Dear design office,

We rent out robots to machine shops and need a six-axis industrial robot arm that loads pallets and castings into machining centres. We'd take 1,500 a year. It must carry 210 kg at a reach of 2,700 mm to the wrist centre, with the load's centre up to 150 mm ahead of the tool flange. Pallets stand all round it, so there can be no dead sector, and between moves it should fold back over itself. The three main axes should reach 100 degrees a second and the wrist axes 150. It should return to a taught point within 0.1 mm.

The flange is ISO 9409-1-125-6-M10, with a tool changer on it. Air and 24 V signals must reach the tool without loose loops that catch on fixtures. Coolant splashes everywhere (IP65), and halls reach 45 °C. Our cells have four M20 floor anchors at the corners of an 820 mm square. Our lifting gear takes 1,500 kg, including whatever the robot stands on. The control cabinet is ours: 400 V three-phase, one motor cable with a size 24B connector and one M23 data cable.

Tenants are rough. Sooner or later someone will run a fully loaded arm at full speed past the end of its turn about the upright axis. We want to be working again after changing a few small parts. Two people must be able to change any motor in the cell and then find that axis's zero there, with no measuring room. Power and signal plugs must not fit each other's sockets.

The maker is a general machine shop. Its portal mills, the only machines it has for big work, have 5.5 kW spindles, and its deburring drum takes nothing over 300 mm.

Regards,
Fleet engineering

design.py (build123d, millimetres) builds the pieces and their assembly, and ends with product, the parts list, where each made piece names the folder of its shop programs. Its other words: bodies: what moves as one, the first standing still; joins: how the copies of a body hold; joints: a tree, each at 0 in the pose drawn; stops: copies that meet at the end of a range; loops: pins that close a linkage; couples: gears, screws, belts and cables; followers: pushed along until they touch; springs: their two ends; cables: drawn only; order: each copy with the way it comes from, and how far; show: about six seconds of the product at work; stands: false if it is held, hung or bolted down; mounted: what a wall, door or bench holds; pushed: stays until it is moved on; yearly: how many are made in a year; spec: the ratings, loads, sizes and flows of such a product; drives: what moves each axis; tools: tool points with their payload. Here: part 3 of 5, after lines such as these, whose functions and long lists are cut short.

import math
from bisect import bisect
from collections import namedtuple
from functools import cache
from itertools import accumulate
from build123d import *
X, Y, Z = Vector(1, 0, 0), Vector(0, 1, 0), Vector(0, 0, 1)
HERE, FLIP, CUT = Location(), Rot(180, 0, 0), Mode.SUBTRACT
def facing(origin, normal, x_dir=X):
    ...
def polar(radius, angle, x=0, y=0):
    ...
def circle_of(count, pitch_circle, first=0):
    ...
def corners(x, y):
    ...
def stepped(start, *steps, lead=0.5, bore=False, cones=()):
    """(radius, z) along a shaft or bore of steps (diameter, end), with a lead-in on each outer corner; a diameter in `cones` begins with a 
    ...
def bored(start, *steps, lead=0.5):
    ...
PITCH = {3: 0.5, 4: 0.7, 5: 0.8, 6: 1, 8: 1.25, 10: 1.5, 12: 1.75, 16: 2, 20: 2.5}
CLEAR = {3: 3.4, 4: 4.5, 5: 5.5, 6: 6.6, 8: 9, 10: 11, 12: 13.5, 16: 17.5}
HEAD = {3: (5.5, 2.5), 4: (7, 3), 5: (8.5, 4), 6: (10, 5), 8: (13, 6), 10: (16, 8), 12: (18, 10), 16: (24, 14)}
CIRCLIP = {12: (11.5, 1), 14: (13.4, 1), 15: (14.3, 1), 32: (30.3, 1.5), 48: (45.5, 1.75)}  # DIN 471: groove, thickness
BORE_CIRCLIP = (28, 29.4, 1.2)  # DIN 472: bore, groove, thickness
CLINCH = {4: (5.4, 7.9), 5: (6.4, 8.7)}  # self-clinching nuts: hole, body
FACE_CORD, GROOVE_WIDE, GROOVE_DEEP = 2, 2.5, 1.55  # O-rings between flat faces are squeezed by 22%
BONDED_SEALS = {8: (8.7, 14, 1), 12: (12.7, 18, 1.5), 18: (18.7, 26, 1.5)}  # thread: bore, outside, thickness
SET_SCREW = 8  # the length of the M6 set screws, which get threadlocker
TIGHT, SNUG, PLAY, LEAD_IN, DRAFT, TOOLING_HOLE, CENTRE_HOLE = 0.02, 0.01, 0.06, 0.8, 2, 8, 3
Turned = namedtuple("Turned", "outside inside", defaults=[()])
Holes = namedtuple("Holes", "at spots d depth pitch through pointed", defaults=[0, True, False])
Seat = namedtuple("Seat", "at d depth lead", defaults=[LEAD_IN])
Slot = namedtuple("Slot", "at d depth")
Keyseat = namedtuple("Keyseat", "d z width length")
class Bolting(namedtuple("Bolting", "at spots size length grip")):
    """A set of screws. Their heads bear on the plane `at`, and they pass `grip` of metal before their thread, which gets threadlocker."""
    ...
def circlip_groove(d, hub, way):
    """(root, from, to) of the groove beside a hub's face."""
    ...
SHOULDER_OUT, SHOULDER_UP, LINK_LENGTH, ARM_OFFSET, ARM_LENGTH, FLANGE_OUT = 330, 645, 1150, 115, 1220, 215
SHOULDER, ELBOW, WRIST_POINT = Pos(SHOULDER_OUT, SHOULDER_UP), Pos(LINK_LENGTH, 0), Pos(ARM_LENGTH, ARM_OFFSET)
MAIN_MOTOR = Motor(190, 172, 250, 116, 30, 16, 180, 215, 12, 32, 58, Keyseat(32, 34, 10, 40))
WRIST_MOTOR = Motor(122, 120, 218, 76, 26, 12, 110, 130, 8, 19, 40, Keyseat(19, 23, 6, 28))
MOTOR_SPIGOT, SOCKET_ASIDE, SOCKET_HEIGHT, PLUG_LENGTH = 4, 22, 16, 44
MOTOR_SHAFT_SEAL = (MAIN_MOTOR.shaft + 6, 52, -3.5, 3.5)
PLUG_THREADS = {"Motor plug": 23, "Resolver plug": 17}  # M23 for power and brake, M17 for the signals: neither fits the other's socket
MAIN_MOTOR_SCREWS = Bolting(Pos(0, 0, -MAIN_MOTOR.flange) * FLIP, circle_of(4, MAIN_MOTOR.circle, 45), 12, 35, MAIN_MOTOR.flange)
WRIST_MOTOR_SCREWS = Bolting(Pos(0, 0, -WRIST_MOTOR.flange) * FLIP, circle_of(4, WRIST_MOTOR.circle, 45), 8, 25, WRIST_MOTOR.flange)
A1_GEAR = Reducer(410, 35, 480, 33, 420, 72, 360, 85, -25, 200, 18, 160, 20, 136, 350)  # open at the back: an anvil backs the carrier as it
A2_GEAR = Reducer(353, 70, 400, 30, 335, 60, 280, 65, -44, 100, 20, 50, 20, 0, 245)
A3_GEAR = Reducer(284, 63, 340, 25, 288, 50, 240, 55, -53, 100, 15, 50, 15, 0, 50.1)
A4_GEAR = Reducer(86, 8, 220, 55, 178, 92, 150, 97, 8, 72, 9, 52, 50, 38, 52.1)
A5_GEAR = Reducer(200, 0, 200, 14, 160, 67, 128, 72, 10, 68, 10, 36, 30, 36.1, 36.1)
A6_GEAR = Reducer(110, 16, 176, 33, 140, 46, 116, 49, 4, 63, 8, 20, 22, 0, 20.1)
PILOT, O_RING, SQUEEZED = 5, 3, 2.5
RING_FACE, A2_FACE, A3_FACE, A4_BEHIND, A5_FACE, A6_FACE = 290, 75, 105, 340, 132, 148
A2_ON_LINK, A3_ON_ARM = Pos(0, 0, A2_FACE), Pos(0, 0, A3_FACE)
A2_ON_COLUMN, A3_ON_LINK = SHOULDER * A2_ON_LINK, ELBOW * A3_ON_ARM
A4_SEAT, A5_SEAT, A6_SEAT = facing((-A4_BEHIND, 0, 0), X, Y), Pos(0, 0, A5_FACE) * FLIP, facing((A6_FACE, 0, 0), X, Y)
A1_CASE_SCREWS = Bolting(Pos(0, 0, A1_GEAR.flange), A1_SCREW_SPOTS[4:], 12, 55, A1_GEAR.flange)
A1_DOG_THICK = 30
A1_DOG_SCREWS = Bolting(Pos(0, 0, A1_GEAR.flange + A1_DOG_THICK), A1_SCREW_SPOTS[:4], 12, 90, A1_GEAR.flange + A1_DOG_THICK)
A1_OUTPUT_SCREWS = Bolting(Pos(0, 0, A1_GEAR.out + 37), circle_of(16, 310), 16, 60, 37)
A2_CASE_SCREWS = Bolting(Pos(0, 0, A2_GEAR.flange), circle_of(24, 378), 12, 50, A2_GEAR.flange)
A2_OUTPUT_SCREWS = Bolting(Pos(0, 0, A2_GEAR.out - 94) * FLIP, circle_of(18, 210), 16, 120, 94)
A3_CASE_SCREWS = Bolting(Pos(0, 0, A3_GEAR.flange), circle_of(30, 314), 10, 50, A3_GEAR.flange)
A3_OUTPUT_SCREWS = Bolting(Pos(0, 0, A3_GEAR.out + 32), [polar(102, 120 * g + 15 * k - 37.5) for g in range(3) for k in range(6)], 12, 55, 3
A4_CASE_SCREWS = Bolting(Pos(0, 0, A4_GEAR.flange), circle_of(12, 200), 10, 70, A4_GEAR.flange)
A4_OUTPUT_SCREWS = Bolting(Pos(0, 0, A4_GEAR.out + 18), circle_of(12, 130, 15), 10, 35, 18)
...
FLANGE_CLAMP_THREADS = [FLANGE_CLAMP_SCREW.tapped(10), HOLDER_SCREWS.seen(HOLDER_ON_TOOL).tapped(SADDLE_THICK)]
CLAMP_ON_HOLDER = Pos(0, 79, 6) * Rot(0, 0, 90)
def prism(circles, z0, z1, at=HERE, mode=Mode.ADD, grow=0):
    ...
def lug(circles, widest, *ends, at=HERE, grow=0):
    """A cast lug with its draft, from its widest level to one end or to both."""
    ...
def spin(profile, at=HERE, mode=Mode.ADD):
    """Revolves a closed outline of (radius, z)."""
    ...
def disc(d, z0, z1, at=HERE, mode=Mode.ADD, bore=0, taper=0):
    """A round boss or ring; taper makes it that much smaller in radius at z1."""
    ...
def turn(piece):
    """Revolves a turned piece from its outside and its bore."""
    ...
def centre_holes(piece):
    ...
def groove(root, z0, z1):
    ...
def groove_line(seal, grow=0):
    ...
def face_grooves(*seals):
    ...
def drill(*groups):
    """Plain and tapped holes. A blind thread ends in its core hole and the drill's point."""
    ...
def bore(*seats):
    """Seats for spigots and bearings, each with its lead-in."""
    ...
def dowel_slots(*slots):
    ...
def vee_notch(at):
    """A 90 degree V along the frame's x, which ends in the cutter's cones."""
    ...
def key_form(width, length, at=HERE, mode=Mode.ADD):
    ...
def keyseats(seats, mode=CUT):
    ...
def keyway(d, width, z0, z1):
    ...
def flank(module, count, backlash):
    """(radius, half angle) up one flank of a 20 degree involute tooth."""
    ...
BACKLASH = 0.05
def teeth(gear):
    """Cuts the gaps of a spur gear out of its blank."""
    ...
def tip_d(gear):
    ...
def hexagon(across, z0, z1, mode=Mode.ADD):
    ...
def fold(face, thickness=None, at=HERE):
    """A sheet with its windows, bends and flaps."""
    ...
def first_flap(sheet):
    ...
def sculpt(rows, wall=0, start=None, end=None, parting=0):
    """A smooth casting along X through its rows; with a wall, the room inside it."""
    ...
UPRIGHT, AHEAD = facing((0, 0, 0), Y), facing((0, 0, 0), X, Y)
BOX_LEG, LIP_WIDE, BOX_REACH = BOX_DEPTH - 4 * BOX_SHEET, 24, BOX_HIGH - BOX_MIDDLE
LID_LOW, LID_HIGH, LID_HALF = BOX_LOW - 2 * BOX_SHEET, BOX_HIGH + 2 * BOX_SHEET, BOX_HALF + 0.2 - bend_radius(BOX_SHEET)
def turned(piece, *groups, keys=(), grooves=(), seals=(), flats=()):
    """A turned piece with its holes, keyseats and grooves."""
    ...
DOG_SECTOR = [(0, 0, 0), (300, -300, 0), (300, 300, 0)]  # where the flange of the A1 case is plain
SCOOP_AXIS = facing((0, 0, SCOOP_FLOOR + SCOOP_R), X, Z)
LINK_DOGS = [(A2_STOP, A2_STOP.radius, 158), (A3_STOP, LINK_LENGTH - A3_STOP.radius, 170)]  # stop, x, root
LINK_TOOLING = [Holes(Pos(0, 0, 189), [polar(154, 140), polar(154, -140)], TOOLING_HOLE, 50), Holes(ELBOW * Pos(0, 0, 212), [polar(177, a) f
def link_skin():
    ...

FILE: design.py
@cache
def link_room():
    """The hollow that takes the harness from the shoulder to the elbow's dish."""
    with BuildPart() as room:
        add(sculpt(LINK_ROWS, LINK_WALL, parting=LINK_PARTING + 30, **LINK_ENDS))
        prism(LINK_HOLLOW, 100, 400, mode=Mode.INTERSECT)
        disc(2 * (SCOOP_R + LINK_WALL), -100, 700, SCOOP_AXIS, CUT)
        disc(2 * (LINK_LENGTH - LINK_HOLLOW_TO), 100, 300, ELBOW, CUT)
        disc(312, 100, 188, mode=CUT)
        for stop, x, root in LINK_DOGS:
            prism([(x + u, v, 10) for u, v in corners(40, 200)], 100, root + 14, mode=CUT)
        prism(CLEVIS_SLOT, BALANCER_PLANE - CLEVIS_GAP / 2 - 9, BALANCER_PLANE + CLEVIS_GAP / 2 + 9, mode=CUT, grow=9)
        prism(HOSE_MOUTH, -60, 0, AHEAD)
        prism(ELBOW_MOUTH, LINK_HOLLOW_TO - 30, LINK_HOLLOW_TO + 60, AHEAD)
    return room.part


def make_link_arm():
    skin, room = link_skin(), link_room()
    with BuildPart() as link:
        add(skin)
        add(room, mode=CUT)
        spin(ELBOW_DISH, ELBOW, CUT)
        prism(CLEVIS_SLOT, BALANCER_PLANE - CLEVIS_GAP / 2, BALANCER_PLANE + CLEVIS_GAP / 2, mode=CUT)
        bore(*LINK_PILOTS, FRONT_PIN_SEAT)
        face_grooves(LINK_SEAL)
        drill(A2_OUTPUT_SCREWS.seen(A2_ON_LINK).tapped(), A3_OUTPUT_SCREWS.seen(A3_ON_LINK).clear(), PIN_SCREWS.seen(FRONT_PIN).tapped(),
              LONG_CLAMP_SCREWS.seen(SHOULDER_CLAMP).tapped(), LONG_CLAMP_SCREWS.seen(ELBOW_CLAMP).tapped(), LINK_BRACKET_SCREWS.seen(LINK_BRACKET_AT).tapped(),
              LINK_EARTH_SCREW.tapped(), *LINK_SPARE_HOLES, *LINK_TOOLING, CARTRIDGE_HOLES["A2"], CARTRIDGE_HOLES["A3"], MATE_DOWELS["A3"].seat(A3_ON_LINK))
        dowel_slots(OUTPUT_DOWELS["A2"].socket(A2_ON_LINK))
    return link.part


# ======== Arm
FOREARM_AXIS = Pos(0, ARM_OFFSET, 0) * AHEAD
A3_LUG_FOOT = 40
A3_LUG = A3_STOP.lug_corners(1, A3_LUG_FOOT) + A3_STOP.lug_corners(0, A3_LUG_FOOT)[::-1]
# Holes through the ribs for the screws of the milling fixture
ARM_TOOLING = [Holes(Pos(0, 0, right), [(x + 10, ARM_TOP - 9)], TOOLING_HOLE, right - left) for x, left, right in ARM_RIBS[1:]]
# Sunk holes through the back wall for the bolts that stand the arm on end to be milled; they lie under the A4 motor
ARM_BOLT_HOLES = Holes(facing((ARM_BACK, 0, 0), -X, Y), [(WRIST_MOTORS["A4"][0] + y, z) for y, z in corners(26, 26)], TOOLING_HOLE, 32)
ARM_BOLT_SINKS = ARM_BOLT_HOLES._replace(d=25, depth=12, through=False, pointed=True)


@cache
def arm_skin():
    with BuildPart() as skin:
        add(sculpt(ARM_ROWS))
        prism(MOTOR_PLATE, ARM_BACK, ARM_BACK + 30, AHEAD)
        disc(NOSE_D, ARM_NOSE - NOSE_LENGTH, ARM_NOSE, FOREARM_AXIS)
        spin([(0, -20), (A3_BARREL - 20, -20), (A3_BARREL + 2, 0), (A3_BARREL - 2, A3_FACE), (0, A3_FACE)])
        disc(2 * A3_MOTOR_PAD + 6, -80, A3_MOTOR_FACE, taper=3)
        add(lug(A3_LUG, A3_LUG_FOOT, A3_STOP.top))
        for x, y, d in (HARNESS_DUCT, MEDIA_DUCT):
            r = d / 2 + DUCT_WALL
            spin([(0, DUCT_LEFT), (r - 3, DUCT_LEFT), (r + 1, 0), (r - 3, DUCT_RIGHT), (0, DUCT_RIGHT)], Pos(x, y))
        for x, left, right in ARM_RIBS:
            prism([(x + u, ARM_TOP - 45 + v, 4) for u, v in corners(13, 41)], left, right)
    return skin.part


def arm_mouths():
    disc(NOSE_BORE, ARM_NOSE - NOSE_LENGTH - 10, ARM_NOSE + 60, FOREARM_AXIS)
    disc(150, A3_MOTOR_FACE - 45, -100)


@cache
def arm_room():
    """Room for the three wrist shafts and the A3 input shaft"""
    with BuildPart() as room:
        add(sculpt(ARM_ROWS, ARM_WALL))
        with Locations((ARM_BACK + ARM_BACK_WALL, 0, 0)):
            Box(ARM_NOSE - NOSE_LENGTH - ARM_BACK - ARM_BACK_WALL + 2, 600, 600, align=(Align.MIN, Align.CENTER, Align.CENTER), mode=Mode.INTERSECT)
        disc(2 * A3_BARREL - 6, A3_BARREL_BACK, 120, mode=CUT)
        disc(A3_GEAR.rear_d + 6, 30, A3_BARREL_BACK + 0.5)
        disc(2 * A3_MOTOR_PAD - 20, A3_MOTOR_FACE, -70)
        disc(2 * A3_MOTOR_PAD, -200, A3_MOTOR_FACE + A3_MOTOR_WALL, mode=CUT)
        prism(A3_LUG, 76, 120, mode=CUT, grow=10)
        for x, y, d in (HARNESS_DUCT, MEDIA_DUCT):
            prism([(x, y, d / 2 + DUCT_WALL - 1), (x, y + 60, d / 2 + DUCT_WALL - 1)], -200, 200, mode=CUT)
        arm_mouths()
    return room.part


def make_arm():
    skin, room = arm_skin(), arm_room()
    with BuildPart() as arm:
        add(skin)
        add(room, mode=CUT)
        for x, y, d in (HARNESS_DUCT, MEDIA_DUCT):
            disc(d - 6, DUCT_LEFT, DUCT_RIGHT, Pos(x, y), CUT)
        bore(*ARM_SEATS.values(), *WRIST_MOTOR_SEATS, *WRIST_MOTOR_THROATS, *DUCT_SEATS[DUCT_LEFT], *DUCT_SEATS[DUCT_RIGHT], GUIDE_SEAT)
        drill(A3_CASE_SCREWS.seen(A3_ON_ARM).tapped(), MAIN_MOTOR_SCREWS.seen(A3_MOTOR_ON_ARM).tapped(A3_MOTOR_WALL), *[BUFFER_SCREW.seen(at).tapped() for at in A3_STOP.buffers()],
              GUIDE_LOCK_HOLE, *[WRIST_MOTOR_SCREWS.seen(at).tapped() for at in WRIST_MOTOR_ON_ARM.values()], WRIST_SCREWS.seen(WRIST_POINT * A4_SEAT).tapped(),
              CARRIER_SCREWS.seen(DECK_AT).tapped(), FRONT_PLATE_SCREWS.seen(DECK_AT).tapped(), ARM_SPARE_HOLES, *DUCT_SCREWS, *ARM_TOOLING, ARM_BOLT_HOLES, ARM_BOLT_SINKS)
        dowel_slots(CASE_DOWELS["A3"].socket(A3_ON_ARM), HOUSING_DOWEL.socket(WRIST_POINT * A4_SEAT))
        vee_notch(NOTCHES["A3"])
    return arm.part


def make_a3_input_shaft():
    return turned(A3_SHAFT, keys=A3_SHAFT_KEYS)


def make_a3_sleeve():
    with BuildPart() as sleeve:
        turn(A3_SLEEVE)
        keyway(MAIN_MOTOR.shaft, MAIN_MOTOR.key.width, 0, A3_SLEEVE.outside[-1][1])
    return sleeve.part


def make_drive_shaft():
    return turned(DRIVE_SHAFT)


def make_shaft_end():
    return turned(SHAFT_END, keys=[SHAFT_END_KEY])


def make_shaft_guide():
    with BuildPart() as guide:
        turn(SHAFT_GUIDE)
        bore(*GUIDE_CRADLES)
        drill(GUIDE_NOTCH)
    return guide.part


# ======== Wrist
def make_wrist_housing():
    with BuildPart() as housing:
        turn(WRIST_HOUSING)
        bore(*HOUSING_POCKETS, *HOUSING_RELIEFS)
        drill(A4_CASE_SCREWS.tapped(), WRIST_SCREWS.clear(A4_GEAR.flange), *HOUSING_OIL_HOLES, HOUSING_DOWEL_HOLE, HOUSING_DOWEL.seat())
        dowel_slots(CASE_DOWELS["A4"].socket())
    return housing.part


def make_bearing_plate():
    with BuildPart() as plate:
        turn(BEARING_PLATE)
        bore(*PLATE_POCKETS, *PLATE_BORES)
        disc(*PLATE_GROOVE, mode=CUT)
        drill(PLATE_OIL_HOLES, PLATE_DOWEL_HOLE)
    return plate.part


def pinion_tail(axis):
    """Where a pinion shaft ends: the more its drive shaft slants, the further back."""
    offset = math.dist(WRIST_MOTORS[axis][:2], polar(PINION_CIRCLE, WRIST_INPUTS[axis][0], ARM_OFFSET))
    span = math.sqrt((DRIVE_SHAFT_LENGTH + 2 * BALL_HUB) ** 2 - offset ** 2)
    return round(ARM_BACK + MOTOR_SPIGOT + 2 * CUP_BALL + span - CUP_BORE - ARM_LENGTH + A4_BEHIND, 1)


def pinion_sizes(axis):
    """The blank, the teeth and the spline of a pinion shaft: the three differ in their tails and in the plane of their teeth."""
    plane, end = WRIST_INPUTS[axis][1], pinion_tail(axis)
    gear, spline = (g._replace(z0=z + g.z0, z1=z + g.z1) for g, z in ((PINION, plane), (SPLINE, end)))
    rear, front = PINION_JOURNALS
    return Turned(stepped(end, (tip_d(spline), PINION_NECK), (rear, CHAMBER_BACK), (25, gear.z0), (tip_d(gear), gear.z1),
                          (20, CHAMBER_FRONT), (front, CHAMBER_FRONT + 9), cones={tip_d(spline): (SPLINE_NECK, SPLINE_CONE)})), gear, spline


def spline_neck(spline):
    """The groove into which the hob runs out."""
    return SPLINE_NECK, spline.z1, PINION_NECK


def pinion_shaft(axis):
    blank, gear, spline = pinion_sizes(axis)
    with BuildPart() as shaft:
        turn(blank)
        groove(*spline_neck(spline))
        teeth(gear)
        teeth(spline)
        centre_holes(blank)
    return shaft.part


def make_a4_pinion():
    return pinion_shaft("A4")


def make_a5_pinion():
    return pinion_shaft("A5")


def make_a6_pinion():
    return pinion_shaft("A6")


def wheel_blank(gear, bore_d):
    hub = [(bore_d + 9, gear.z0)] if gear.z0 else []
    return Turned(stepped(0, *hub, (tip_d(gear), gear.z1)), bored(0, (bore_d, gear.z1), lead=0.3))


def wheel(gear, bore_d):
    with BuildPart() as part:
        turn(wheel_blank(gear, bore_d))
        teeth(gear)
        keyway(bore_d, WHEEL_KEY, 0, gear.z1)
    return part.part


def make_a4_wheel():
    return wheel(WHEEL, WRIST_INPUTS["A4"][2])


def make_a5_wheel():
    return wheel(WHEEL, WRIST_INPUTS["A5"][2])


def make_a6_wheel():
    return wheel(WHEEL, WRIST_INPUTS["A6"][2])


def make_side_wheel():
    return wheel(SIDE_WHEEL, CROSS_SHAFT_KEYS[1].d)


def make_side_pinion():
    return wheel(SIDE_PINION, CROSS_SHAFT_KEYS[1].d)


def make_hollow_shaft():
    return turned(HOLLOW_SHAFT, keys=HOLLOW_SHAFT_KEYS, grooves=[HOLLOW_GROOVE])


def make_centre_shaft():
    return turned(CENTRE_SHAFT, keys=CENTRE_SHAFT_KEYS, grooves=[CENTRE_GROOVE, JOURNAL_GROOVE])


def make_cross_shaft():
    with BuildPart() as shaft:
        turn(CROSS_SHAFT)
        keyseats(CROSS_SHAFT_KEYS)
        groove(*CROSS_GROOVE)
        centre_holes(CROSS_SHAFT)
    return shaft.part


def make_neck_spacer():
    return turned(NECK_SPACER)


def make_trunnion():
    return turned(TRUNNION, TRUNNION_SCREWS.clear(), TRUNNION_SCREWS.sunk(9))


def make_bearing_sleeve():
    return turned(BEARING_SLEEVE)


@cache
def wrist_room():
    """Room for the two nested miter pairs"""
    with BuildPart() as room:
        disc(NECK_CORE, NECK_BACK - 50, 0, AHEAD)
        disc(NECK_BORE + 4, NECK_SHOULDER + 5, 0, AHEAD)
        spin([(0, -100), (23, -100), (23, -39), (40, -37), (40, 37), (31, 42), (31, 100), (0, 100)])
    return room.part


@cache
def wrist_skin():
    (x, _, z), wall = CARTRIDGE_HOLES["A5"].at.position, CARTRIDGE_HOLES["A5"].depth
    with BuildPart() as skin:
        with BuildSketch(Plane.XZ):
            with BuildLine():
                Spline(*WRIST_HEAD)
                Polyline(WRIST_HEAD[-1], (0, HEAD_RIGHT), (0, HEAD_LEFT), WRIST_HEAD[0])
            make_face()
        revolve(axis=Axis.Z)
        spin(WRIST_NECK, AHEAD)
        fillet(skin.edges(Select.NEW), NECK_BLEND)
        for side in (HERE, FLIP):
            prism([(-146, NECK_FLAT + 25, 25), (-72, NECK_FLAT + 25, 25)], -40, 40, side, CUT)
        add(lug([(x + wall / 2 + u, v - z + 24, 4) for u, v in corners(wall / 2 - 4, 32)], 0, -11, 11, at=UPRIGHT))
    return skin.part


def make_wrist_body():
    skin, room = wrist_skin(), wrist_room()
    with BuildPart() as body:
        add(skin)
        add(room, mode=CUT)
        bore(*WRIST_BODY_SEATS.values())
        face_grooves(*WRIST_BODY_SEALS.values())
        drill(A4_OUTPUT_SCREWS.seen(A4_SEAT).clear(), A5_OUTPUT_SCREWS.seen(A5_SEAT).tapped(), TRUNNION_SCREWS.seen(FLIP).tapped(),
              CARTRIDGE_HOLES["A5"], ZERO_MARKS["Wrist body"], MATE_DOWELS["A4"].seat(A4_SEAT))
        dowel_slots(OUTPUT_DOWELS["A5"].socket(A5_SEAT))
    return body.part


COVER_ON_SWIVEL = FLIP * Pos(0, 0, CHEEK_FACE)


def swivel_skin(stock=0):
    with BuildPart() as skin:
        prism(RIGHT_CHEEK, HEEL_INNER, RING_OUTER + stock)
        prism(FORK_GAP, -110, 110, UPRIGHT, CUT)
        prism(LEFT_CHEEK, -CHEEK_FACE - stock, -CHEEK_INNER)
        fillet([e for z in (RING_INNER, HEEL_INNER, -CHEEK_INNER) for e in skin.edges().filter_by_position(Axis.Z, z - 0.1, z + 0.1)], 8)
        spin(SWIVEL_NOSE, AHEAD)
        prism([(SIDE_SPAN, 0, SWIVEL_POST), (SIDE_SPAN + 20, -16, 12), (SIDE_SPAN + 20, 16, 12)], -CHEEK_INNER - 12, RING_INNER + 12)
        for at in A5_BUFFERS:
            disc(A5_BUFFER[0] + 4, 0, A5_BUFFER_SUNK + 2, at, CUT, taper=-1)
    return skin.part

def make_swivel_frame():
    skin = swivel_skin()
    with BuildPart() as frame:
        add(skin)
        prism(GEAR_POCKET, -CHEEK_FACE, -CHEEK_FLOOR, mode=CUT)
        bore(*SWIVEL_SEATS.values())
        drill(A5_CASE_SCREWS.seen(A5_SEAT).tapped(), A6_CASE_SCREWS.seen(A6_SEAT).tapped(), COVER_SCREWS.seen(COVER_ON_SWIVEL).tapped(), SWIVEL_DRAINS,
              *[A5_BUFFER_SCREW.seen(at).tapped() for at in A5_BUFFERS])
        dowel_slots(CASE_DOWELS["A5"].socket(A5_SEAT), CASE_DOWELS["A6"].socket(A6_SEAT))
        vee_notch(NOTCHES["A5"])
    return frame.part


def make_gear_cover():
    with BuildPart() as cover:
        prism(LEFT_CHEEK, 0, COVER_THICK)
        fillet(cover.edges().group_by(Axis.Z)[-1], COVER_EDGE)
        face_grooves(GEAR_COVER_SEAL)
        drill(COVER_SCREWS.clear(), COVER_SCREWS.sunk(6), COVER_OIL_HOLE)
    return cover.part


REDUCER_COVER_SCREWS, REDUCER_OIL_HOLE = A5_CASE_SCREWS.seen(FLIP), Holes(Pos(0, 0, 14), [(0, 0)], 16, 18, 1.5)


def make_reducer_cover():
    return turned(REDUCER_COVER, REDUCER_COVER_SCREWS.clear(depth=5), REDUCER_COVER_SCREWS.sunk(9), REDUCER_OIL_HOLE, seals=[REDUCER_COVER_SEAL])


def make_tool_flange():
    screws = A6_OUTPUT_SCREWS.seen(GEAR_ON_FLANGE)
    with BuildPart() as flange:
        turn(TOOL_FLANGE)
        drill(screws.clear(), screws.sunk(9), TOOL_SCREWS.tapped(FLANGE_THICK), TOOL_DOWEL, ZERO_MARKS["Tool flange"], MATE_DOWELS["A6"].seat(GEAR_ON_FLANGE))
    return flange.part


# ======== Brackets of the dress pack
def clamp_holes(sheet, *clamps):
    return [CLAMP_SCREWS.seen(at).tapped(sheet.thickness) for at in clamps]


SIDE_CLAMPS = [first_flap(SIDE_BRACKET) * at for at in SIDE_CLAMPS]
GUIDE_ON_BRACKET = first_flap(LINK_BRACKET) * GUIDE_ON_BRACKET


def bracket(sheet, plain, clamps):
    with BuildPart() as part:
        fold(sheet)
        drill(*plain, *clamp_holes(sheet, *clamps))
    return part.part


def make_tail_plate():
    return bracket(TAIL_PLATE, [TAIL_PLATE_SCREWS.clear()], TAIL_CLAMPS)


def make_side_bracket():
    return bracket(SIDE_BRACKET, [SIDE_BRACKET_SCREWS.clear()], SIDE_CLAMPS)


def make_link_bracket():
    return bracket(LINK_BRACKET, [LINK_BRACKET_SCREWS.clear()], [GUIDE_ON_BRACKET])


def make_hose_carrier():
    return bracket(CARRIER, [CARRIER_SCREWS.clear()], [SPRING_CLAMP])


def make_front_plate():
    return bracket(FRONT_PLATE, [FRONT_PLATE_SCREWS.clear(), GUIDE_THREADS], [])


def make_hose_holder():
    return bracket(HOSE_HOLDER, [HOLDER_SCREWS.clear()], [CLAMP_ON_HOLDER])


# ======== Servo motors, bought: housing, stator, rotor, two bearings
def motor_rooms(m):
    """(bore, diameter, from, to) of what the housing holds."""
    journal, wide = m.shaft + 6, 0.8 * m.square
    return {"stator": (0.5 * m.square + 1, wide, 72 - m.length, -24), "bearing": (journal + PLAY, 2 * journal, -18, -4),
            "brake": (journal + 1, 0.85 * wide, 10 - m.length, 48 - m.length), "resolver": (13, 52, 6 - m.length - m.cap, -m.length)}


def motor_bearings(m):
    return [HERE, Pos(0, 0, 70 - m.length)]


def motor_sockets(m):
    """The tops of the power socket and the signal socket."""
    return [facing((-SOCKET_ASIDE, m.body / 2 + SOCKET_HEIGHT, back - m.length), Y) for back in (58, 22)]


def make_motor_housing(m):
    half, notch = m.body / 2, m.circle / math.sqrt(8) - HEAD[m.screw][0] / 2 - 3
    quarter = [(half - 4, notch - 4, 4), (notch + 4, notch + 4, -4), (notch - 4, half - 4, 4)]
    ribbed = [(*polar(math.hypot(x, y), math.degrees(math.atan2(y, x)) + 90 * k), r) for k in range(4) for x, y, r in quarter]
    rooms = motor_rooms(m)
    with BuildPart() as housing:
        prism([(x, y, 8) for x, y in corners(m.square / 2 - 8, m.square / 2 - 8)], -m.flange, 0)
        prism(ribbed, -m.length, -m.flange)
        for z0, z1 in ((-m.length, 8 - m.length), (-m.flange - 14, -m.flange)):  # the end shields
            prism(ribbed, z0, z1, grow=1)
        add(lug([(*polar(m.cap_d / 2, 45 * k + 22.5 + 7.5 * (-1) ** k), 4) for k in range(8)], -m.length, -m.length - m.cap))
        disc(0.3 * m.cap_d, -m.length - m.cap, -m.length - m.cap - m.screw + 4, taper=1)
        for spot in corners(notch - 7, notch - 7):  # the heads of the tie screws
            disc(m.screw, -m.length - 4, -m.length, Pos(*spot))
            prism([(*polar(0.3 * m.screw, 60 * k, *spot), 0) for k in range(6)], -m.length - 4, -m.length - 1, mode=CUT)
        turn(Turned(stepped(-2, (m.spigot - PLAY, MOTOR_SPIGOT - 0.5), lead=1)))
        for socket, d in zip(motor_sockets(m), PLUG_THREADS.values()):
            disc(d, -SOCKET_HEIGHT - 2, 0, socket)
        disc(m.shaft + 7, -m.length, MOTOR_SPIGOT, mode=CUT)
        for _, d, z0, z1 in rooms.values():
            disc(d, z0, z1, mode=CUT)
        disc(*rooms["bearing"][1:], motor_bearings(m)[1], CUT)
        if m is MAIN_MOTOR:
            disc(MOTOR_SHAFT_SEAL[1], rooms["bearing"][3], MOTOR_SPIGOT, mode=CUT)
        drill(Holes(HERE, circle_of(4, m.circle, 45), CLEAR[m.screw], m.flange))
    return housing.part


def shaft_thread(m):
    """The tapped centre in the shaft's end, to DIN 332-2."""
    d, depth = {32: (12, 28), 19: (6, 16)}[m.shaft]
    return Holes(Pos(0, 0, m.reach), [(0, 0)], d, depth, PITCH[d], False)


def make_motor_rotor(m):
    z0, z1 = motor_rooms(m)["stator"][2:]
    with BuildPart() as rotor:
        turn(Turned(stepped(8 - m.length - m.cap, (12, 2 - m.length), (m.shaft + 6, z0 + 0.1), (0.5 * m.square, z1 - 0.1), (m.shaft + 6, MOTOR_SPIGOT), (m.shaft + SNUG, m.reach))))
        keyseats([m.key], Mode.ADD)
        drill(shaft_thread(m))
    return rotor.part


def make_ring(bore_d, d, z0, z1):
    lead = min(0.5, (d - bore_d) / 8)
    return turned(Turned(stepped(z0, (d, z1), lead=lead), bored(z0, (bore_d, z1), lead=lead)))


def make_motor_part(m, name):
    return make_ring(*motor_rooms(m)[name])


def make_motor_plug(d):
    return turned(Turned(stepped(-12, (d + 5, 8), (d + 1, PLUG_LENGTH - 22), (d - 4, PLUG_LENGTH - 12))), Holes(Pos(0, 0, -12) * FLIP, [(0, 0)], d, 12))


def race_span(g):
    return g.back + 2, g.nose - 0.6 * g.race - 2


def main_bearings(g):
    z0, z1 = race_span(g)
    return [Pos(0, 0, z0), Pos(0, 0, z1 - g.race)]


def make_main_bearing(g):
    return make_ring(g.out_d + PLAY, g.out_d + 2 * g.race, 0, g.race)


def make_main_seal(g):
    return make_ring(g.out_d + PLAY, g.out_d + 2 * g.race - 2, g.nose - 0.6 * g.race, g.nose)


def make_reducer_case(g, *groups, scallops=()):
    with BuildPart() as case:
        if scallops:
            disc(g.flange_d - 2, g.flange, g.nose - 4, bore=g.nose_d - 4)
            add([prism([(x, y, 15), (1.2 * x, 1.2 * y, 19)], g.flange, g.nose - 4, mode=Mode.PRIVATE) for x, y in scallops], mode=CUT)
            prism(DOG_SECTOR, g.flange, g.nose, mode=CUT)
        turn(Turned(stepped(-g.rear, *[(g.rear_d - PLAY, 0)] * bool(g.rear), (g.flange_d, g.flange), (g.nose_d - PLAY, g.nose), lead=1)))
        if g.rear:
            disc(g.rear_d, -6, -2, mode=CUT, bore=g.rear_d - 5)
        disc(g.rear_bore, -g.rear, g.back, mode=CUT)
        disc(g.out_d + 2, g.back - 1, g.nose, mode=CUT)
        disc(g.out_d + 2 * g.race, *race_span(g), mode=CUT)
        disc(g.out_d + 2 * g.race - 2, g.nose - 0.6 * g.race, g.nose, mode=CUT)
        drill(*groups)
    return case.part


def make_reducer_carrier(g, *groups, dowel=None):
    z0, z1 = race_span(g)
    with BuildPart() as carrier:
        turn(Turned(stepped(g.back, (g.out_d, z0 + g.race + PLAY), (g.out_d + 2 * g.race - 3, z1 - g.race - PLAY), (g.out_d, g.out), (g.pilot_d - PLAY, g.out + PILOT))))
        disc(g.input_d + 0.1, g.back, g.collar, mode=CUT)
        disc(g.input_d + 9, g.collar - PLAY, g.collar + 6 + PLAY, mode=CUT)
        if g.bore:
            disc(g.bore, g.collar, g.out + PILOT, mode=CUT)
        drill(*groups)
        if dowel:
            dowel_slots(dowel.socket())
    return carrier.part


CASE_HOLES = {"A1": [A1_CASE_SCREWS.clear(), A1_DOG_SCREWS.clear(A1_DOG_THICK), DOG_DOWEL_HOLES], "A2": [A2_CASE_SCREWS.clear(), ADAPTER_SCREWS.seen(ADAPTER_ON_GEAR).tapped()],
              "A3": [A3_CASE_SCREWS.clear(), *A3_OIL_HOLES, *A3_OIL_WAYS, Holes(Pos(0, 0, -A3_GEAR.rear) * FLIP, [(0, 0)], *A3_INPUT_SEAL[1::2])],
              "A4": [A4_CASE_SCREWS.clear(), WRIST_SCREWS.clear(), ZERO_MARKS["A4"]], "A6": [A6_CASE_SCREWS.clear(), ZERO_MARKS["A6"]],
              "A5": [A5_CASE_SCREWS.clear(), Holes(FLIP, [(0, 0)], COVER_SPIGOT, 4.5), Holes(FLIP, circle_of(12, 100, 10), 19, A5_GEAR.back)]}
CARRIER_HOLES = {"A1": [A1_OUTPUT_SCREWS.tapped()], "A2": [A2_OUTPUT_SCREWS.clear(), A2_OUTPUT_SCREWS.sunk(16)], "A3": [A3_OUTPUT_SCREWS.tapped()],
                 "A4": [A4_OUTPUT_SCREWS.tapped()], "A5": [A5_OUTPUT_SCREWS.clear(), A5_OUTPUT_SCREWS.sunk(12)], "A6": [A6_OUTPUT_SCREWS.tapped()]}
CASE_HOLES, CARRIER_HOLES = (holes | {axis: [*holes[axis], dowel.seat()] for axis, dowel in dowels.items()} for holes, dowels in ((CASE_HOLES, CASE_DOWELS), (CARRIER_HOLES, OUTPUT_DOWELS)))


def input_blank(g, start, *steps):
    return stepped(start, *steps, (g.input_d, g.collar), (g.input_d + 8, g.collar + 6))


def make_a1_input():
    gear = A1_CENTRE_GEAR
    with BuildPart() as part:
        turn(Turned(input_blank(A1_GEAR, gear.z0, (tip_d(gear), gear.z1)), bored(gear.z0, (A1_GEAR.bore, A1_GEAR.collar + 6))))
        teeth(gear)
    return part.part


def socket_input(g, start, depth):
    with BuildPart() as part:
        turn(Turned(input_blank(g, start)))
        disc(MAIN_MOTOR.shaft + 2 * TIGHT, start, start + depth, mode=CUT)  # F7: the keyed shaft slides in
        keyway(MAIN_MOTOR.shaft, MAIN_MOTOR.key.width, start, start + depth)
    return part.part


def make_a2_input():
    return socket_input(A2_GEAR, MOTOR_SPIGOT - A2_GEAR.rear - ADAPTER_THICK, 56)


def make_a3_input():
    return socket_input(A3_GEAR, -A3_GEAR.rear, 46)


def keyed_input(piece, key, *grooves):
    with BuildPart() as part:
        turn(piece)
        keyseats([key], Mode.ADD)
        for sizes in grooves:
            groove(*sizes)
    return part.part


def make_a4_input():
    _, plane, seat = WRIST_INPUTS["A4"]
    blank = Turned(input_blank(A4_GEAR, plane - 6, (seat + TIGHT, plane + 16)), bored(plane - 6, (A4_GEAR.bore, A4_GEAR.collar + 6)))
    return keyed_input(blank, Keyseat(seat, plane + 8, 5, 12), circlip_groove(seat, plane, -1))


def make_a5_input():
    g, (seat, near, far) = A5_GEAR, BIG_MITER[3:6]
    return keyed_input(Turned(stepped(5, (g.input_d, g.collar), (g.input_d + 8, g.collar + 6), (g.input_d, A5_FACE - far), (seat + TIGHT, A5_FACE - near))), Keyseat(seat, A5_FACE - (near + far) / 2, 5, 12))


def make_a6_input():
    seat, near, far = SMALL_MITER[3:6]
    apex = SIDE_SPAN - A6_FACE
    return keyed_input(Turned(input_blank(A6_GEAR, apex + near, (seat + TIGHT, apex + far))), Keyseat(seat, apex + (near + far) / 2, 5, 12))


# ======== Other bought parts
def make_miter(module, count, face, bore_d, near, far, hub_d):
    """A hardened miter gear, its apex at the origin."""
    r, slant = module * count / 2, math.sqrt(0.5)
    small, root = 1 - face * slant / r, 1.25 * module * slant
    side = [polar(*point) for point in flank(module, count / slant, 2 * BACKLASH)]
    side = [(side[0][0] - 0.5, side[0][1]), *side]
    heel = [Vector(r + (h - r / slant) * slant, way * t, r - (h - r / slant) * slant) for way in (1, -1) for h, t in side[::way]]
    tooth = Solid.make_loft([Wire.make_polygon([p * k for p in heel]) for k in (small + 0.01, 0.99)], ruled=True)
    with BuildPart() as miter:
        spin([(bore_d / 2, near), (max(min(2 * r * small - near, near) - 1, bore_d / 2 + 0.6), near), ((r - root) * small, (r + root) * small), (r - root, r + root),
              (hub_d / 2, 2 * r - hub_d / 2), (hub_d / 2, far), (bore_d / 2 + 0.5, far), (bore_d / 2, far - 0.5)])
        add([Rot(0, 0, 360 * k / count) * tooth for k in range(count)])
        keyway(bore_d, 5, 0, far)
    return miter.part


def spline_bore():
    """A splined bore behind a funnel; its teeth come to a point toward the mouth."""
    side = flank(SPLINE.module, SPLINE.teeth, -BACKLASH)
    side.append((side[-1][0] + 0.25, side[-1][1]))
    spaces = [(SPLINE_MOUTH.depth, [(r, 170 / SPLINE.teeth) for r, _ in side]), (SPLINE_MOUTH.depth + SPLINE_POINT, side), (CUP_BORE, side)]
    space = Solid.make_loft([Wire.make_polygon([(*polar(r, way * a), z) for way in (1, -1) for r, a in points[::way]]) for z, points in spaces], ruled=True)
    bore(SPLINE_MOUTH, Seat(FLIP * Pos(0, 0, -SPLINE_MOUTH.depth), SPLINE.module * (SPLINE.teeth - 1.5), CUP_BORE - SPLINE_MOUTH.depth, 1.5))
    add([Rot(0, 0, 360 * k / SPLINE.teeth) * space for k in range(SPLINE.teeth)], mode=CUT)


def make_joint_cup(splined=False):
    """The outer race of a plunging constant-velocity joint: six straight tracks, and the sprung pad in its floor."""
    floor, mouth = CUP_BALL - 14, CUP_BALL + 8
    with BuildPart() as cup:
        with Locations((0, 0, CUP_BALL)):
            Sphere(CUP_NOSE_R)
        split(bisect_by=Plane.XY.offset(mouth), keep=Keep.BOTTOM)
        turn(Turned(stepped(0, (CUP_D, floor - 3), (36, CUP_BALL), lead=2)))
        drill(Holes(Pos(0, 0, mouth), [(0, 0)], 2 * BALL_R + 4, mouth - floor), Holes(Pos(0, 0, mouth), JOINT_BALLS, JOINT_BALL_D + TIGHT, mouth - floor))
        disc(8, floor, CUP_BALL - BALL_R)
        if splined:
            spline_bore()
        else:
            bore(Seat(FLIP, WRIST_MOTOR.shaft + 2 * TIGHT, CUP_BORE, 2))  # F7: the keyed shaft slides in
            keyway(WRIST_MOTOR.shaft, WRIST_MOTOR.key.width, 0, CUP_BORE)
    return cup.part


def make_joint_ball():
    """The joint's inner race with its six balls and its hub."""
    with BuildPart() as ball:
        Sphere(BALL_R)
        with Locations(*JOINT_BALLS):
            Sphere(JOINT_BALL_D / 2)
        turn(Turned(stepped(5, (BALL_STEM, BALL_HUB - 6), (27, BALL_HUB + 30))))
        bore(Seat(Pos(0, 0, BALL_HUB + 30), 16, 31))
        keyway(16, 5, BALL_HUB - 1, BALL_HUB + 30)
    return ball.part


def make_joint_boot():
    """Grips the cup's nose and the stem, and keeps the grease in."""
    inner, outer, stem = CUP_NOSE_R - 0.2, CUP_D / 2 - 0.2, BALL_STEM / 2 - 0.2
    with BuildPart() as boot:
        with BuildSketch(Plane.XZ):
            with BuildLine():
                lining, cover = (CenterArc((0, 0), r, -12, 52) for r in (inner, outer))
                Polyline(lining @ 1, (stem, 19), (stem, 24), (stem + 2, 24), (stem + 2, 20), cover @ 1)
                Line(lining @ 0, cover @ 0)
            make_face()
        revolve(axis=Axis.Z)
    return boot.part


BEARINGS = {"6001": (12, 28, 8), "6002": (15, 32, 9), "6004": (20, 42, 12), "6207": (35, 72, 17), "61816": (80, 100, 10), "SL045008": EYE_BEARING}


def make_bearing_ring(name, outer):
    d, outside, width = BEARINGS[name]
    split, inset = d + 0.32 * (outside - d), (width - EYE_WIDTH) / 2 * (name == "SL045008")
    return make_ring(split + 0.1, outside, inset, width - inset) if outer else make_ring(d, split, 0, width)


def make_o_ring(bore_d, cord=O_RING):
    with BuildPart() as ring:
        Torus((bore_d + cord) / 2, cord / 2)
    return ring.part


O_RINGS = {"Base O ring": (A1_GEAR.pilot_d - 2 * O_RING, O_RING), "Adapter O ring": (ADAPTER_GROOVE[0], O_RING), "Rod O ring": (ROD_GROOVE[0], FACE_CORD),  # bore, cord
           "Main motor O ring": (MAIN_MOTOR.spigot - 2 * O_RING, O_RING), "Wrist motor O ring": (WRIST_MOTOR.spigot - 5, FACE_CORD),
           **{f"{name} O ring": (2 * seal.circles[0][2] - FACE_CORD, FACE_CORD) for name, seal in {**WRIST_BODY_SEALS, "Link": LINK_SEAL, "Reducer cover": REDUCER_COVER_SEAL}.items()}}


def make_gear_cover_o_ring():
    line = groove_line(GEAR_COVER_SEAL._replace(at=HERE))
    with BuildPart() as ring:
        with BuildSketch(Plane(line @ 0, z_dir=line % 0)):
            Circle(FACE_CORD / 2)
        sweep(path=line)
    return ring.part


def make_bonded_seal(size):
    bore_d, d, thick = BONDED_SEALS[size]
    with BuildPart() as seal:
        disc(d, 0, thick, bore=bore_d)
    return seal.part


def make_circlip(d):
    (root, thick), wide = CIRCLIP[d], 0.75 + d / 11
    with BuildPart() as clip:
        with BuildSketch():
            Circle(root / 2 + wide)
            with Locations([(-root / 2 - 0.75 * wide, way * (wide + 0.5)) for way in (1, -1)]):
                Circle(wide)
                Circle(0.35 * wide, mode=CUT)
            Circle(root / 2, mode=CUT)
            Rectangle(d, 1.5, align=(Align.MAX, Align.CENTER), mode=CUT)
        extrude(amount=thick)
    return clip.part


def make_bore_circlip():
    (_, d, thick), wide = BORE_CIRCLIP, 2.9
    with BuildPart() as clip:
        with BuildSketch():
            Circle(d / 2)
            Circle(d / 2 - wide, mode=CUT)
            with Locations([polar(d / 2 - wide, 180 + way * 25) for way in (1, -1)]):
                Circle(2.2)
                Circle(1, mode=CUT)
            Rectangle(d, 6, align=(Align.MAX, Align.CENTER), mode=CUT)
        extrude(amount=thick)
    return clip.part


def make_shims(bore_d, d, thick):
    with BuildPart() as shims:
        disc(d, 0, thick, bore=bore_d)
    return shims.part


def make_end_cap():
    return turned(Turned(stepped(0, END_CAP)))


def make_clinch_nut(size):
    hole, body = CLINCH[size]
    return turned(Turned([(hole / 2, -0.9), (hole / 2, 0), (body / 2, 0), (body / 2, 2)], [(size / 2, -0.9), (size / 2, 2)]))


def make_key(width, length):
    with BuildPart() as key:
        key_form(width, length)
    return key.part


def make_screw(screws):
    (head_d, key), d = HEAD[screws.size], screws.size
    with BuildPart() as screw:
        spin([(0, -screws.length), (d / 2, -screws.length), (d / 2, 0), (head_d / 2, 0), (head_d / 2, 0.9 * d), (head_d / 2 - 0.1 * d, d), (0, d)])
        hexagon(key, 0.45 * d, d, CUT)
    return screw.part


def make_set_screw():
    with BuildPart() as screw:
        turn(Turned(stepped(-SET_SCREW, (6, 0))))
        hexagon(3, -3.5, 0, CUT)
    return screw.part


def stud(d, length, across, height):
    """A hexagon over a thread."""
    disc(d, -length, 0)
    hexagon(across, 0, height)


def make_floor_bolt():
    with BuildPart() as bolt:
        stud(24, 65, 36, 15)
    return bolt.part


def make_earth_bolt():
    with BuildPart() as bolt:
        stud(8, 25, 13, 5.3)
    return bolt.part


def make_earth_stud():
    """Its collar bears on the seal, so the lead's lug, under a nut, is no part of the sealed joint."""
    with BuildPart() as part:
        stud(8, BASE_EARTH_STUD.length, 14, STUD_COLLAR)
        disc(8, STUD_COLLAR, STUD_COLLAR + 14)
    return part.part


def make_nut(d, across, height):
    with BuildPart() as nut:
        hexagon(across, 0, height)
        disc(d, 0, height, mode=CUT)
    return nut.part


def make_barrel_nut():
    d, width = BARREL_NUT
    with BuildPart() as nut:
        spin([(BARREL_THREAD / 2, 0), (d / 2 - 3, 0), (d / 2, 2), (d / 2, width), (BARREL_THREAD / 2, width)])
        with PolarLocations(d / 2, 4, 45):
            Box(6, 7, 2 * width, mode=CUT)
    return nut.part


def make_oil_plug():
    with BuildPart() as plug:
        turn(Turned(stepped(-10, (16, 0), (21, 4))))
        hexagon(8, -3, 4, CUT)
    return plug.part


def make_taper_plug(d):
    with BuildPart() as plug:
        turn(Turned(stepped(-11, (d, -1))))
        hexagon(d / 2, -6, 0, CUT)
    return plug.part


def make_breather():
    with BuildPart() as breather:
        stud(5, 6, 8, 4)
        turn(Turned(stepped(4, (7, 12), (18, 24), lead=1)))
    return breather.part


def make_filling_valve():
    with BuildPart() as valve:
        stud(12, 10, 17, 8)
        turn(Turned(stepped(8, (16, 24), lead=1)))
    return valve.part


def make_burst_disc():
    with BuildPart() as holder:
        stud(12, 10, 17, 10)
        disc(5, 4, 10, mode=CUT)
    return holder.part


def make_pressure_gauge():
    with BuildPart() as gauge:
        stud(12, 10, 17, 20)
        disc(12, 0, 46, Pos(0, 0, 11) * AHEAD)
        disc(64, 40, 66, Pos(0, 0, -12) * AHEAD)
        disc(57, 64, 66, Pos(0, 0, -12) * AHEAD, CUT)
    return gauge.part


def make_accumulator():
    with BuildPart() as vessel:
        with BuildSketch(Plane.XZ):
            with Locations((0, 93)):
                SlotOverall(156, 122, rotation=90)
            split(bisect_by=Plane.YZ)
        revolve(axis=Axis.Z)
        stud(18, 12, 36, 24)
        disc(30, 160, 184)
    return vessel.part


def make_buffer():
    with BuildPart() as block:
        prism([(x, y, 10) for x, y in corners(BUFFER_WIDE / 2 - 10, BUFFER_HIGH / 2 - 10)], 0, BUFFER_THICK)
        fillet(block.edges().group_by(Axis.Z)[-1], 8)
        drill(BUFFER_SCREW.clear(), BUFFER_SCREW.sunk(BUFFER_THICK - BUFFER_SCREW.grip))
    return block.part


def make_a5_buffer():
    d, length = A5_BUFFER
    return turned(Turned(stepped(0, (d, length), lead=1)), A5_BUFFER_SCREW.clear(), A5_BUFFER_SCREW.sunk(length - A5_BUFFER_SCREW.grip))


def make_gauge_cartridge():
    with BuildPart() as cartridge:
        stud(12, 16, 14, 5)
        turn(Turned(stepped(5 - CARTRIDGE_LENGTH, (10, -16))))
        with BuildSketch(Plane.XZ):
            with Locations((0, 5 - CARTRIDGE_LENGTH)):
                SlotOverall(10, 2 * GAUGE_BALL_R, rotation=90)
            split(bisect_by=Plane.YZ)
        revolve(axis=Axis.Z)
        turn(Turned(stepped(5, (12, 7), (16, 18), lead=1)))
    return cartridge.part


def make_vent_plug():
    with BuildPart() as plug:
        stud(16, 10, 19, 7)
        disc(5, -VENT_PIN, -10)
        turn(Turned(stepped(7, (12, 10), (20, 18), lead=1)))
    return plug.part

def make_bellows(length):
    """Its folds are 320 long when flat; the stroke draws them out to 258 and closes them to 30."""
    count, root = 2 * BELLOWS_FOLDS, GLAND_NOSE - GLAND_SCREWS.grip
    folds = [(BELLOWS_RADII[k % 2], root + (length - root) * k / count) for k in range(1, count + 1)]
    return turned(Turned([(24, 0), (24, root), *folds], [(21.4, 0), (21.4, root), *[(r - 3, z) for r, z in folds]]))


def make_bellows_cuff():
    """The bellows' end on the rod, drawn at its free bore."""
    (bead, z0, z1), grip = CUFF_GROOVE, ROD_D - 0.8
    return turned(Turned(stepped(ROD_LENGTH - CUFF_LENGTH, (CUFF_D, ROD_LENGTH), lead=0.3), bored(ROD_LENGTH - CUFF_LENGTH, (grip, z0), (bead, z1), (grip, ROD_LENGTH), lead=0.3)))


def ear(at, half):
    """Where two shells are screwed together: the lugs, the seam between them and the screw's head. x points outward, z along the screw."""
    prism([(x - 2, y, 2) for x, y in corners(6, half - 2)], -9, 9, at)
    prism([(x + 6, y, 0) for x, y in corners(1, half)], -0.5, 0.5, at, CUT)
    disc(8, 9, 12, at, taper=1)
    prism([(*polar(2, 60 * k), 0) for k in range(6)], 10, 12, at, CUT)


def make_clamp(clamp, socket=False):
    """A two-shell ring clamp on its foot; the hose runs along X."""
    ring = Pos(0, 0, clamp.height) * AHEAD
    with BuildPart() as part:
        prism([(x, y, 5) for x, y in corners(29, 11)], 0, 6)
        prism([(x, y, 3) for x, y in corners(13, 12)], 6, clamp.height)
        disc(clamp.outside - 6, -18, 18, ring)
        for x in (-18, 11):
            disc(clamp.outside, x, x + 7, ring)
        for way in (1, -1):
            ear(facing((0, way * (clamp.outside / 2 + 2), clamp.height), Z, Y * way), 10)
        disc(clamp.bore, -18, 18, ring, CUT)
        if socket:
            disc(2 * SPRING_R + SPRING_WIRE + 0.1, -18, SPRING_WIRE / 2 - 7, ring, CUT)
        drill(CLAMP_SCREWS.clear())
    return part.part


def make_harness_holder():
    """The ribbed two-shell block in the elbow's dish; it stands off its foot toward the mouth of the link arm."""
    height = HARNESS_CLAMP.height
    with BuildPart() as holder:
        prism([(x - 20, y, 5) for x, y in corners(49, 11)], 0, 6)
        prism([(x - 60, y, 3) for x, y in corners(20, 15)], 2, height)
        prism([(x - 62, y, 10) for x, y in corners(14, 36)], 18, 80)
        prism([(x - 62, y, 5) for x, y in corners(10, 24)], 80, 86)
        for k in range(7):
            prism([(x - 40, y + 12 * k - 36, 1) for x, y in corners(5, 1.5)], 20, 78)
        disc(HARNESS_CLAMP.bore, -90, 0, Pos(0, 0, height) * AHEAD, CUT)
        drill(CLAMP_SCREWS.clear())
    return holder.part


def make_hose_guide():
    """A two-shell sliding guide on its foot; the hose runs along X."""
    (bore_d, d, height), half = HOSE_GUIDE, GUIDE_LENGTH / 2
    ring = Pos(0, 0, height) * AHEAD
    with BuildPart() as guide:
        prism([(x, y, 5) for x, y in corners(38, 15)], 0, 6)
        prism([(x, y, 3) for x, y in corners(20, 15)], 6, height)
        disc(d - 14, -half, half, ring)
        for x in (2 - half, -4, half - 10):
            disc(d - 6, x, x + 8, ring)
        for way in (1, -1):
            ear(facing((0, way * (d / 2 + 1), height), Z, Y * way), 10)
        spin([(0, -half), (bore_d / 2 + 3, -half), (bore_d / 2, 12 - half), (bore_d / 2, half - 12), (bore_d / 2 + 3, half), (0, half)], ring, CUT)
        drill(GUIDE_SCREWS.clear())
    return guide.part


def collar_groove(duct):
    return duct[2] - 2 * COLLAR_NOTCH, -10.2, -3.8


def make_hose_collar(duct, hose):
    """Leads a hose into a duct of the arm. Its two shells meet in a pair of screwed ears."""
    d = duct[2]
    with BuildPart() as collar:
        turn(Turned(stepped(-13, (d - 0.2, 0), (d + 14, 10), (d + 6, 16), (d + 14, 26), (d + 4, 34), lead=1), bored(-13, (hose + 3, 34))))
        groove(*collar_groove(duct))
        for way in (1, -1):
            ear(facing((way * (d / 2 + 12), 0, 14), Y, X * way), 10)
    return collar.part


GUIDE_AXIS = DECK_AT * FRONT_CLAMP * Pos(0, 0, HOSE_GUIDE.height) * AHEAD
# The spring draws the first protector back against the guide.
PROTECTORS = [GUIDE_AXIS * Pos(0, 0, GUIDE_LENGTH / 2 + 15), facing((790, 318, 48), Vector(1, 0.1, 0), Z), facing((975, 342, 24), Vector(1, 0, -0.35), Y)]


def make_protector():
    return turned(Turned([(39, -15), (41, -11), (41, 11), (39, 15)], bored(-15, (HOSE_CLAMP.bore, 15))))


COLLAR_SCREW = Bolting(facing((48, 6, -4), Y), [(0, 0)], 5, 16, 7)


def make_spring_collar():
    """A slit collar that grips the hose and the spring's last coil."""
    with BuildPart() as collar:
        turn(Turned(stepped(-24, (86, 16), lead=2), bored(-24, (2 * SPRING_R + SPRING_WIRE + 0.1, SPRING_WIRE / 2), (HOSE_CLAMP.bore, 16))))
        prism([(47 + x, y - 2, 1) for x, y in corners(6, 7)], -14, 6)
        with Locations((45, 0)):
            Box(40, 2, 60, mode=CUT)
        drill(COLLAR_SCREW.clear(), COLLAR_SCREW.tapped(9))
    return collar.part


SPRING_STRAIGHT, SPRING_ARC = SPRING_FRONT - SPRING_KNEE, SPRING_BEND * math.pi / 2
SPRING_LENGTH = SPRING_STRAIGHT + SPRING_ARC + SPRING_DROP


def spring_station(s):
    """The frame on the hose, s behind the spring's front end: back along the carrier, then down behind the motors."""
    angle = math.degrees(min(max(s - SPRING_STRAIGHT, 0), SPRING_ARC) / SPRING_BEND)
    knee = Pos(-min(s, SPRING_STRAIGHT), -SPRING_BEND) * Rot(0, 0, angle)
    return knee * facing((-max(s - SPRING_STRAIGHT - SPRING_ARC, 0), SPRING_BEND, 0), -X, Z)


SPRING_ON_ARM = Pos(SPRING_FRONT, ARM_TOP + CARRIER.thickness + SPRING_SOCKET.height, SPRING_LINE)
HOSE_IN_SPRING = [SPRING_ON_ARM * spring_station(s) * FLIP for s in (SPRING_LENGTH + 20, *[SPRING_STRAIGHT + SPRING_ARC * k / 4 for k in range(4, -1, -1)], -30)]
HOSE_STATIONS = [facing((365, 312, -32), Vector(1, 0.02, 0.28), Z), GUIDE_AXIS * Pos(0, 0, -GUIDE_LENGTH / 2), PROTECTORS[0] * Pos(0, 0, 16),
                 *[at * Pos(0, 0, z) for at in PROTECTORS[1:] for z in (-16, 16)]]


def make_hose_length():
    """The media hose's corrugated wall from the spring's collar to the last protector, drawn smooth"""
    start, knee, _, middle, _, crest, socket = (at.position for at in HOSE_IN_SPRING)
    way = [Edge.make_line(start, knee), Edge.make_three_point_arc(knee, middle, crest), Edge.make_line(crest, socket)]
    for a, b in zip(HOSE_IN_SPRING[-1:] + HOSE_STATIONS, HOSE_STATIONS):
        ways = [Plane(a).z_dir, Plane(b).z_dir]
        way.append(Edge.make_line(a.position, b.position) if ways[0] == ways[1] else Edge.make_spline([a.position, b.position], ways))
    with BuildPart() as hose:
        with BuildSketch(Plane(HOSE_IN_SPRING[0])):
            Circle(HOSE_CLAMP.bore / 2)
            Circle(MEDIA_HOSE / 2, mode=CUT)
        sweep(path=Wire(way))
    return hose.part


def make_return_spring():
    count = 12 * SPRING_TURNS
    points = [(spring_station(SPRING_LENGTH * k / count) * Pos(*polar(SPRING_R, 30 * k))).position for k in range(count + 1)]
    helix = Edge.make_spline(points)
    coils = Wire([helix.trim(k / SPRING_TURNS, (k + 1) / SPRING_TURNS) for k in range(SPRING_TURNS)])
    with BuildPart() as spring:
        with BuildSketch(Plane(helix @ 0, z_dir=helix % 0)):
            Circle(SPRING_WIRE / 2)
        sweep(path=coils)
    return spring.part


def make_motor_socket():
    with BuildPart() as socket:
        prism([(x, y, 3) for x, y in corners(68, 20)], 0, 4)
        prism([(x, y, 4) for x, y in corners(54, 17)], 4, 30)
        prism([(x, y, 3) for x, y in corners(51, 13)], -22, 0)
        prism([(x, y, 2) for x, y in corners(52, 15)], 18, 30, mode=CUT)
        drill(Holes(Pos(0, 0, 4), SOCKET_SCREWS.spots, CLEAR[4], 4))
    return socket.part


def make_data_socket():
    return turned(Turned(stepped(-16, (DATA_THREAD, 0), (32, 4), (23, 24))))


def make_media_bulkhead():
    return turned(Turned(stepped(-14, (MEDIA_THREAD, 0), (88, 6), (70, 18))), Holes(Pos(0, 0, 18), circle_of(4, 38), 14, 10))


def make_panel_gasket():
    """Drawn at its free thickness."""
    with BuildPart() as gasket:
        with BuildSketch(Plane.XY.offset(-GASKET_SQUEEZE / 2)):
            Rectangle(2 * LID_HALF, 2 * BOX_REACH)
            Rectangle(2 * LID_HALF - 20, 2 * (BOX_REACH - LIP_WIDE), mode=CUT)
            with Locations(*LID_SCREWS.spots):
                Circle(LID_SCREWS.size / 2, mode=CUT)
        extrude(amount=GASKET + GASKET_SQUEEZE)
    return gasket.part


def make_entry_frame():
    with BuildPart() as frame:
        prism(ENTRY_OUTLINE, BOX_SHEET, BOX_SHEET + ENTRY_FLANGE)
        prism(CABLE_MOUTH, BOX_SHEET, BOX_SHEET + ENTRY_HEIGHT, grow=9)
        prism(CABLE_MOUTH, BOX_SHEET, BOX_SHEET + ENTRY_HEIGHT, mode=CUT)
        prism(ENTRY_OUTLINE, BOX_SHEET, BOX_SHEET + GASKET, mode=CUT, grow=-3)
        for at in BOX_SCREWS.places(Pos(0, 0, BOX_SHEET - BOX_SCREWS.grip)):
            disc(ENTRY_BOSS, 0, GASKET, at)
        drill(BOX_SCREWS.clear())
    return frame.part


def make_entry_seal():
    """The slit block round the cables; the frame presses its lip onto the box, until the bosses round the screws bear."""
    with BuildPart() as seal:
        prism(ENTRY_OUTLINE, BOX_SHEET - GASKET_SQUEEZE, BOX_SHEET + GASKET, grow=-4)
        drill(BOX_SCREWS.clear()._replace(d=ENTRY_BOSS + 1))
        prism(CABLE_MOUTH, BOX_SHEET, BOX_SHEET + ENTRY_HEIGHT)
        drill(*[Holes(FLIP, [(x, -y)], d, BOX_SHEET + ENTRY_HEIGHT) for x, y, d in ENTRY_WAYS.values()])
    return seal.part


def make_board_case():
    with BuildPart() as case:
        prism(CASE_OUTLINE, 0, CASE_HEIGHT)
        prism([(x, y, 9) for x, y in CASE_SCREWS.spots], 0, CASE_SCREWS.grip)
        prism([(x, y, 3) for x, y in corners(82, 49)], 3, CASE_HEIGHT, mode=CUT)
        for spot in BOARD_SCREWS.spots:
            disc(7, -6, 0, BOARD_IN_CASE * Pos(*spot))
        drill(CASE_SCREWS.clear(), CASE_LID_SCREWS.tapped(), BOARD_THREADS)
    return case.part


BOARD_THREADS, LID_THREADS = BOARD_SCREWS.seen(BOARD_IN_CASE).tapped(5.5), Holes(Pos(0, 0, CASE_HEIGHT + CASE_LID), [*RESOLVER_SOCKETS, BOARD_INLET], 12, CASE_LID, 1)


def make_case_lid():
    with BuildPart() as lid:
        prism(CASE_OUTLINE, CASE_HEIGHT, CASE_HEIGHT + CASE_LID)
        drill(CASE_LID_SCREWS.clear(), LID_THREADS)
    return lid.part


def make_case_socket():
    """Screwed into the lid from inside; its short lead is plugged into the board."""
    with BuildPart() as socket:
        stud(12, CASE_LID + 9, 15, 3.5)
    return socket.part


def make_case_plug():
    return turned(Turned(stepped(0, (15, 12), (12, 26), (9, 32))), Holes(FLIP, [(0, 0)], 12, 8))


def make_tube_bush():
    return turned(Turned(stepped(-14, (TUBE_BORE - 2 * PLAY, 0), (TUBE_BORE + 4, 2), lead=0.3), bored(-14, (TUBE_BORE - 3, 2), lead=0.8)))


def make_harness_splice():
    with BuildPart() as splice:
        prism([(x, y, 6) for x, y in corners(37, 29)], 0, 100)
        prism([(x, y, 4) for x, y in corners(57, 8)], 0, 5)
        drill(SPLICE_SCREWS.clear())
    return splice.part


BREAKOUT_OUTLINE, BREAKOUT_HEIGHT, BREAKOUT_LID = [(x, y, 8) for x, y in corners(28, 30)], 48, 4
BREAKOUT_ROWS, BREAKOUT_SPOTS = {"A4": -22, "A6": 0, "A5": 22}, [(-16, 14), (10, 14)]  # where the leads leave: the wrist's by the side, A3's by the lid
BREAKOUT_SCREWS = Bolting(Pos(0, 0, BREAKOUT_HEIGHT + BREAKOUT_LID), corners(28, 33), 4, 10, BREAKOUT_LID)


def make_harness_breakout():
    """A hollow housing that goes on after the harness is drawn in: the plugs pass its bore one by one, and the leads are laid into its slots."""
    with BuildPart() as breakout:
        prism(BREAKOUT_OUTLINE, 0, BREAKOUT_HEIGHT)
        disc(HARNESS_DUCT[2] - 0.2, -13, 0)
        groove(*collar_groove(HARNESS_DUCT))
        disc(HARNESS_HOSE + 3, -13, 4, mode=CUT)
        prism([(x, y, 3) for x, y in corners(29, 25.5)], 4, BREAKOUT_HEIGHT, mode=CUT)
        for row in BREAKOUT_ROWS.values():
            prism([(row, 20, 6), (row, 60, 6)], -40, -28, AHEAD, CUT)
        drill(BREAKOUT_SCREWS.tapped())
    return breakout.part


def make_breakout_lid():
    with BuildPart() as lid:
        prism(BREAKOUT_OUTLINE, BREAKOUT_HEIGHT, BREAKOUT_HEIGHT + BREAKOUT_LID)
        for (x, y), d in zip(BREAKOUT_SPOTS, LEADS):
            prism([(x, y, d / 2), (x, 50, d / 2)], BREAKOUT_HEIGHT, BREAKOUT_HEIGHT + BREAKOUT_LID, mode=CUT)
        drill(BREAKOUT_SCREWS.clear())
    return lid.part


def make_flange_clamp():
    (_, z0), (_, z1) = FLANGE_CLAMP.outside[0], FLANGE_CLAMP.outside[-1]
    with BuildPart() as clamp:
        turn(FLANGE_CLAMP)
        prism([(x, y + SADDLE_THICK / 2 - SADDLE_FACE, 2) for x, y in corners(28, SADDLE_THICK / 2 - 2)], z0, SADDLE_END)
        prism([(x - 1, 95 + y, 2) for x, y in corners(8, 7)], z0, z1)
        with Locations((0, 92)):
            Box(2, 40, 40, mode=CUT)
        drill(FLANGE_CLAMP_SCREW.clear(), *FLANGE_CLAMP_THREADS)
    return clamp.part


def make_tool_changer():
    with BuildPart() as changer:
        turn(Turned(stepped(1 - TOOL_PILOT_DEPTH, (TOOL_PILOT - PLAY / 2, 0), (160, 58), (110, 66), (70, 104), lead=1)))
        for way in (1, -1):
            prism([(way * 92 + x, y, 4) for x, y in corners(18, 36)], 14, 62)
        drill(TOOL_SCREWS.clear(), TOOL_SCREWS.sunk(22))
        dowel_slots(Slot(Pos(*TOOL_DOWEL.spots[0]) * FLIP, TOOL_DOWEL.d, 17))
    return changer.part


def make_dowel(d, length):
    return turned(Turned(stepped(0, (d, length), lead=d / 10)))


# ======== Where each copy sits, and on which body
def axis_of(at):
    return Plane(at).z_dir


def meshed(driver, driver_teeth, at, count):
    """Turns the gear at `at` until its gaps take the driver's teeth; spur gears stand apart, miters share their apex."""
    apart = at.position - driver.position
    toward = (apart, -apart) if apart.length > 1 else (axis_of(at), axis_of(driver))
    first, second = (math.degrees(math.atan2(way.dot(Plane(gear).y_dir), way.dot(Plane(gear).x_dir))) for way, gear in zip(toward, (driver, at)))
    return at * Rot(0, 0, second + (first * driver_teeth + 180) / count)


FITTED, JOINS = {}, []
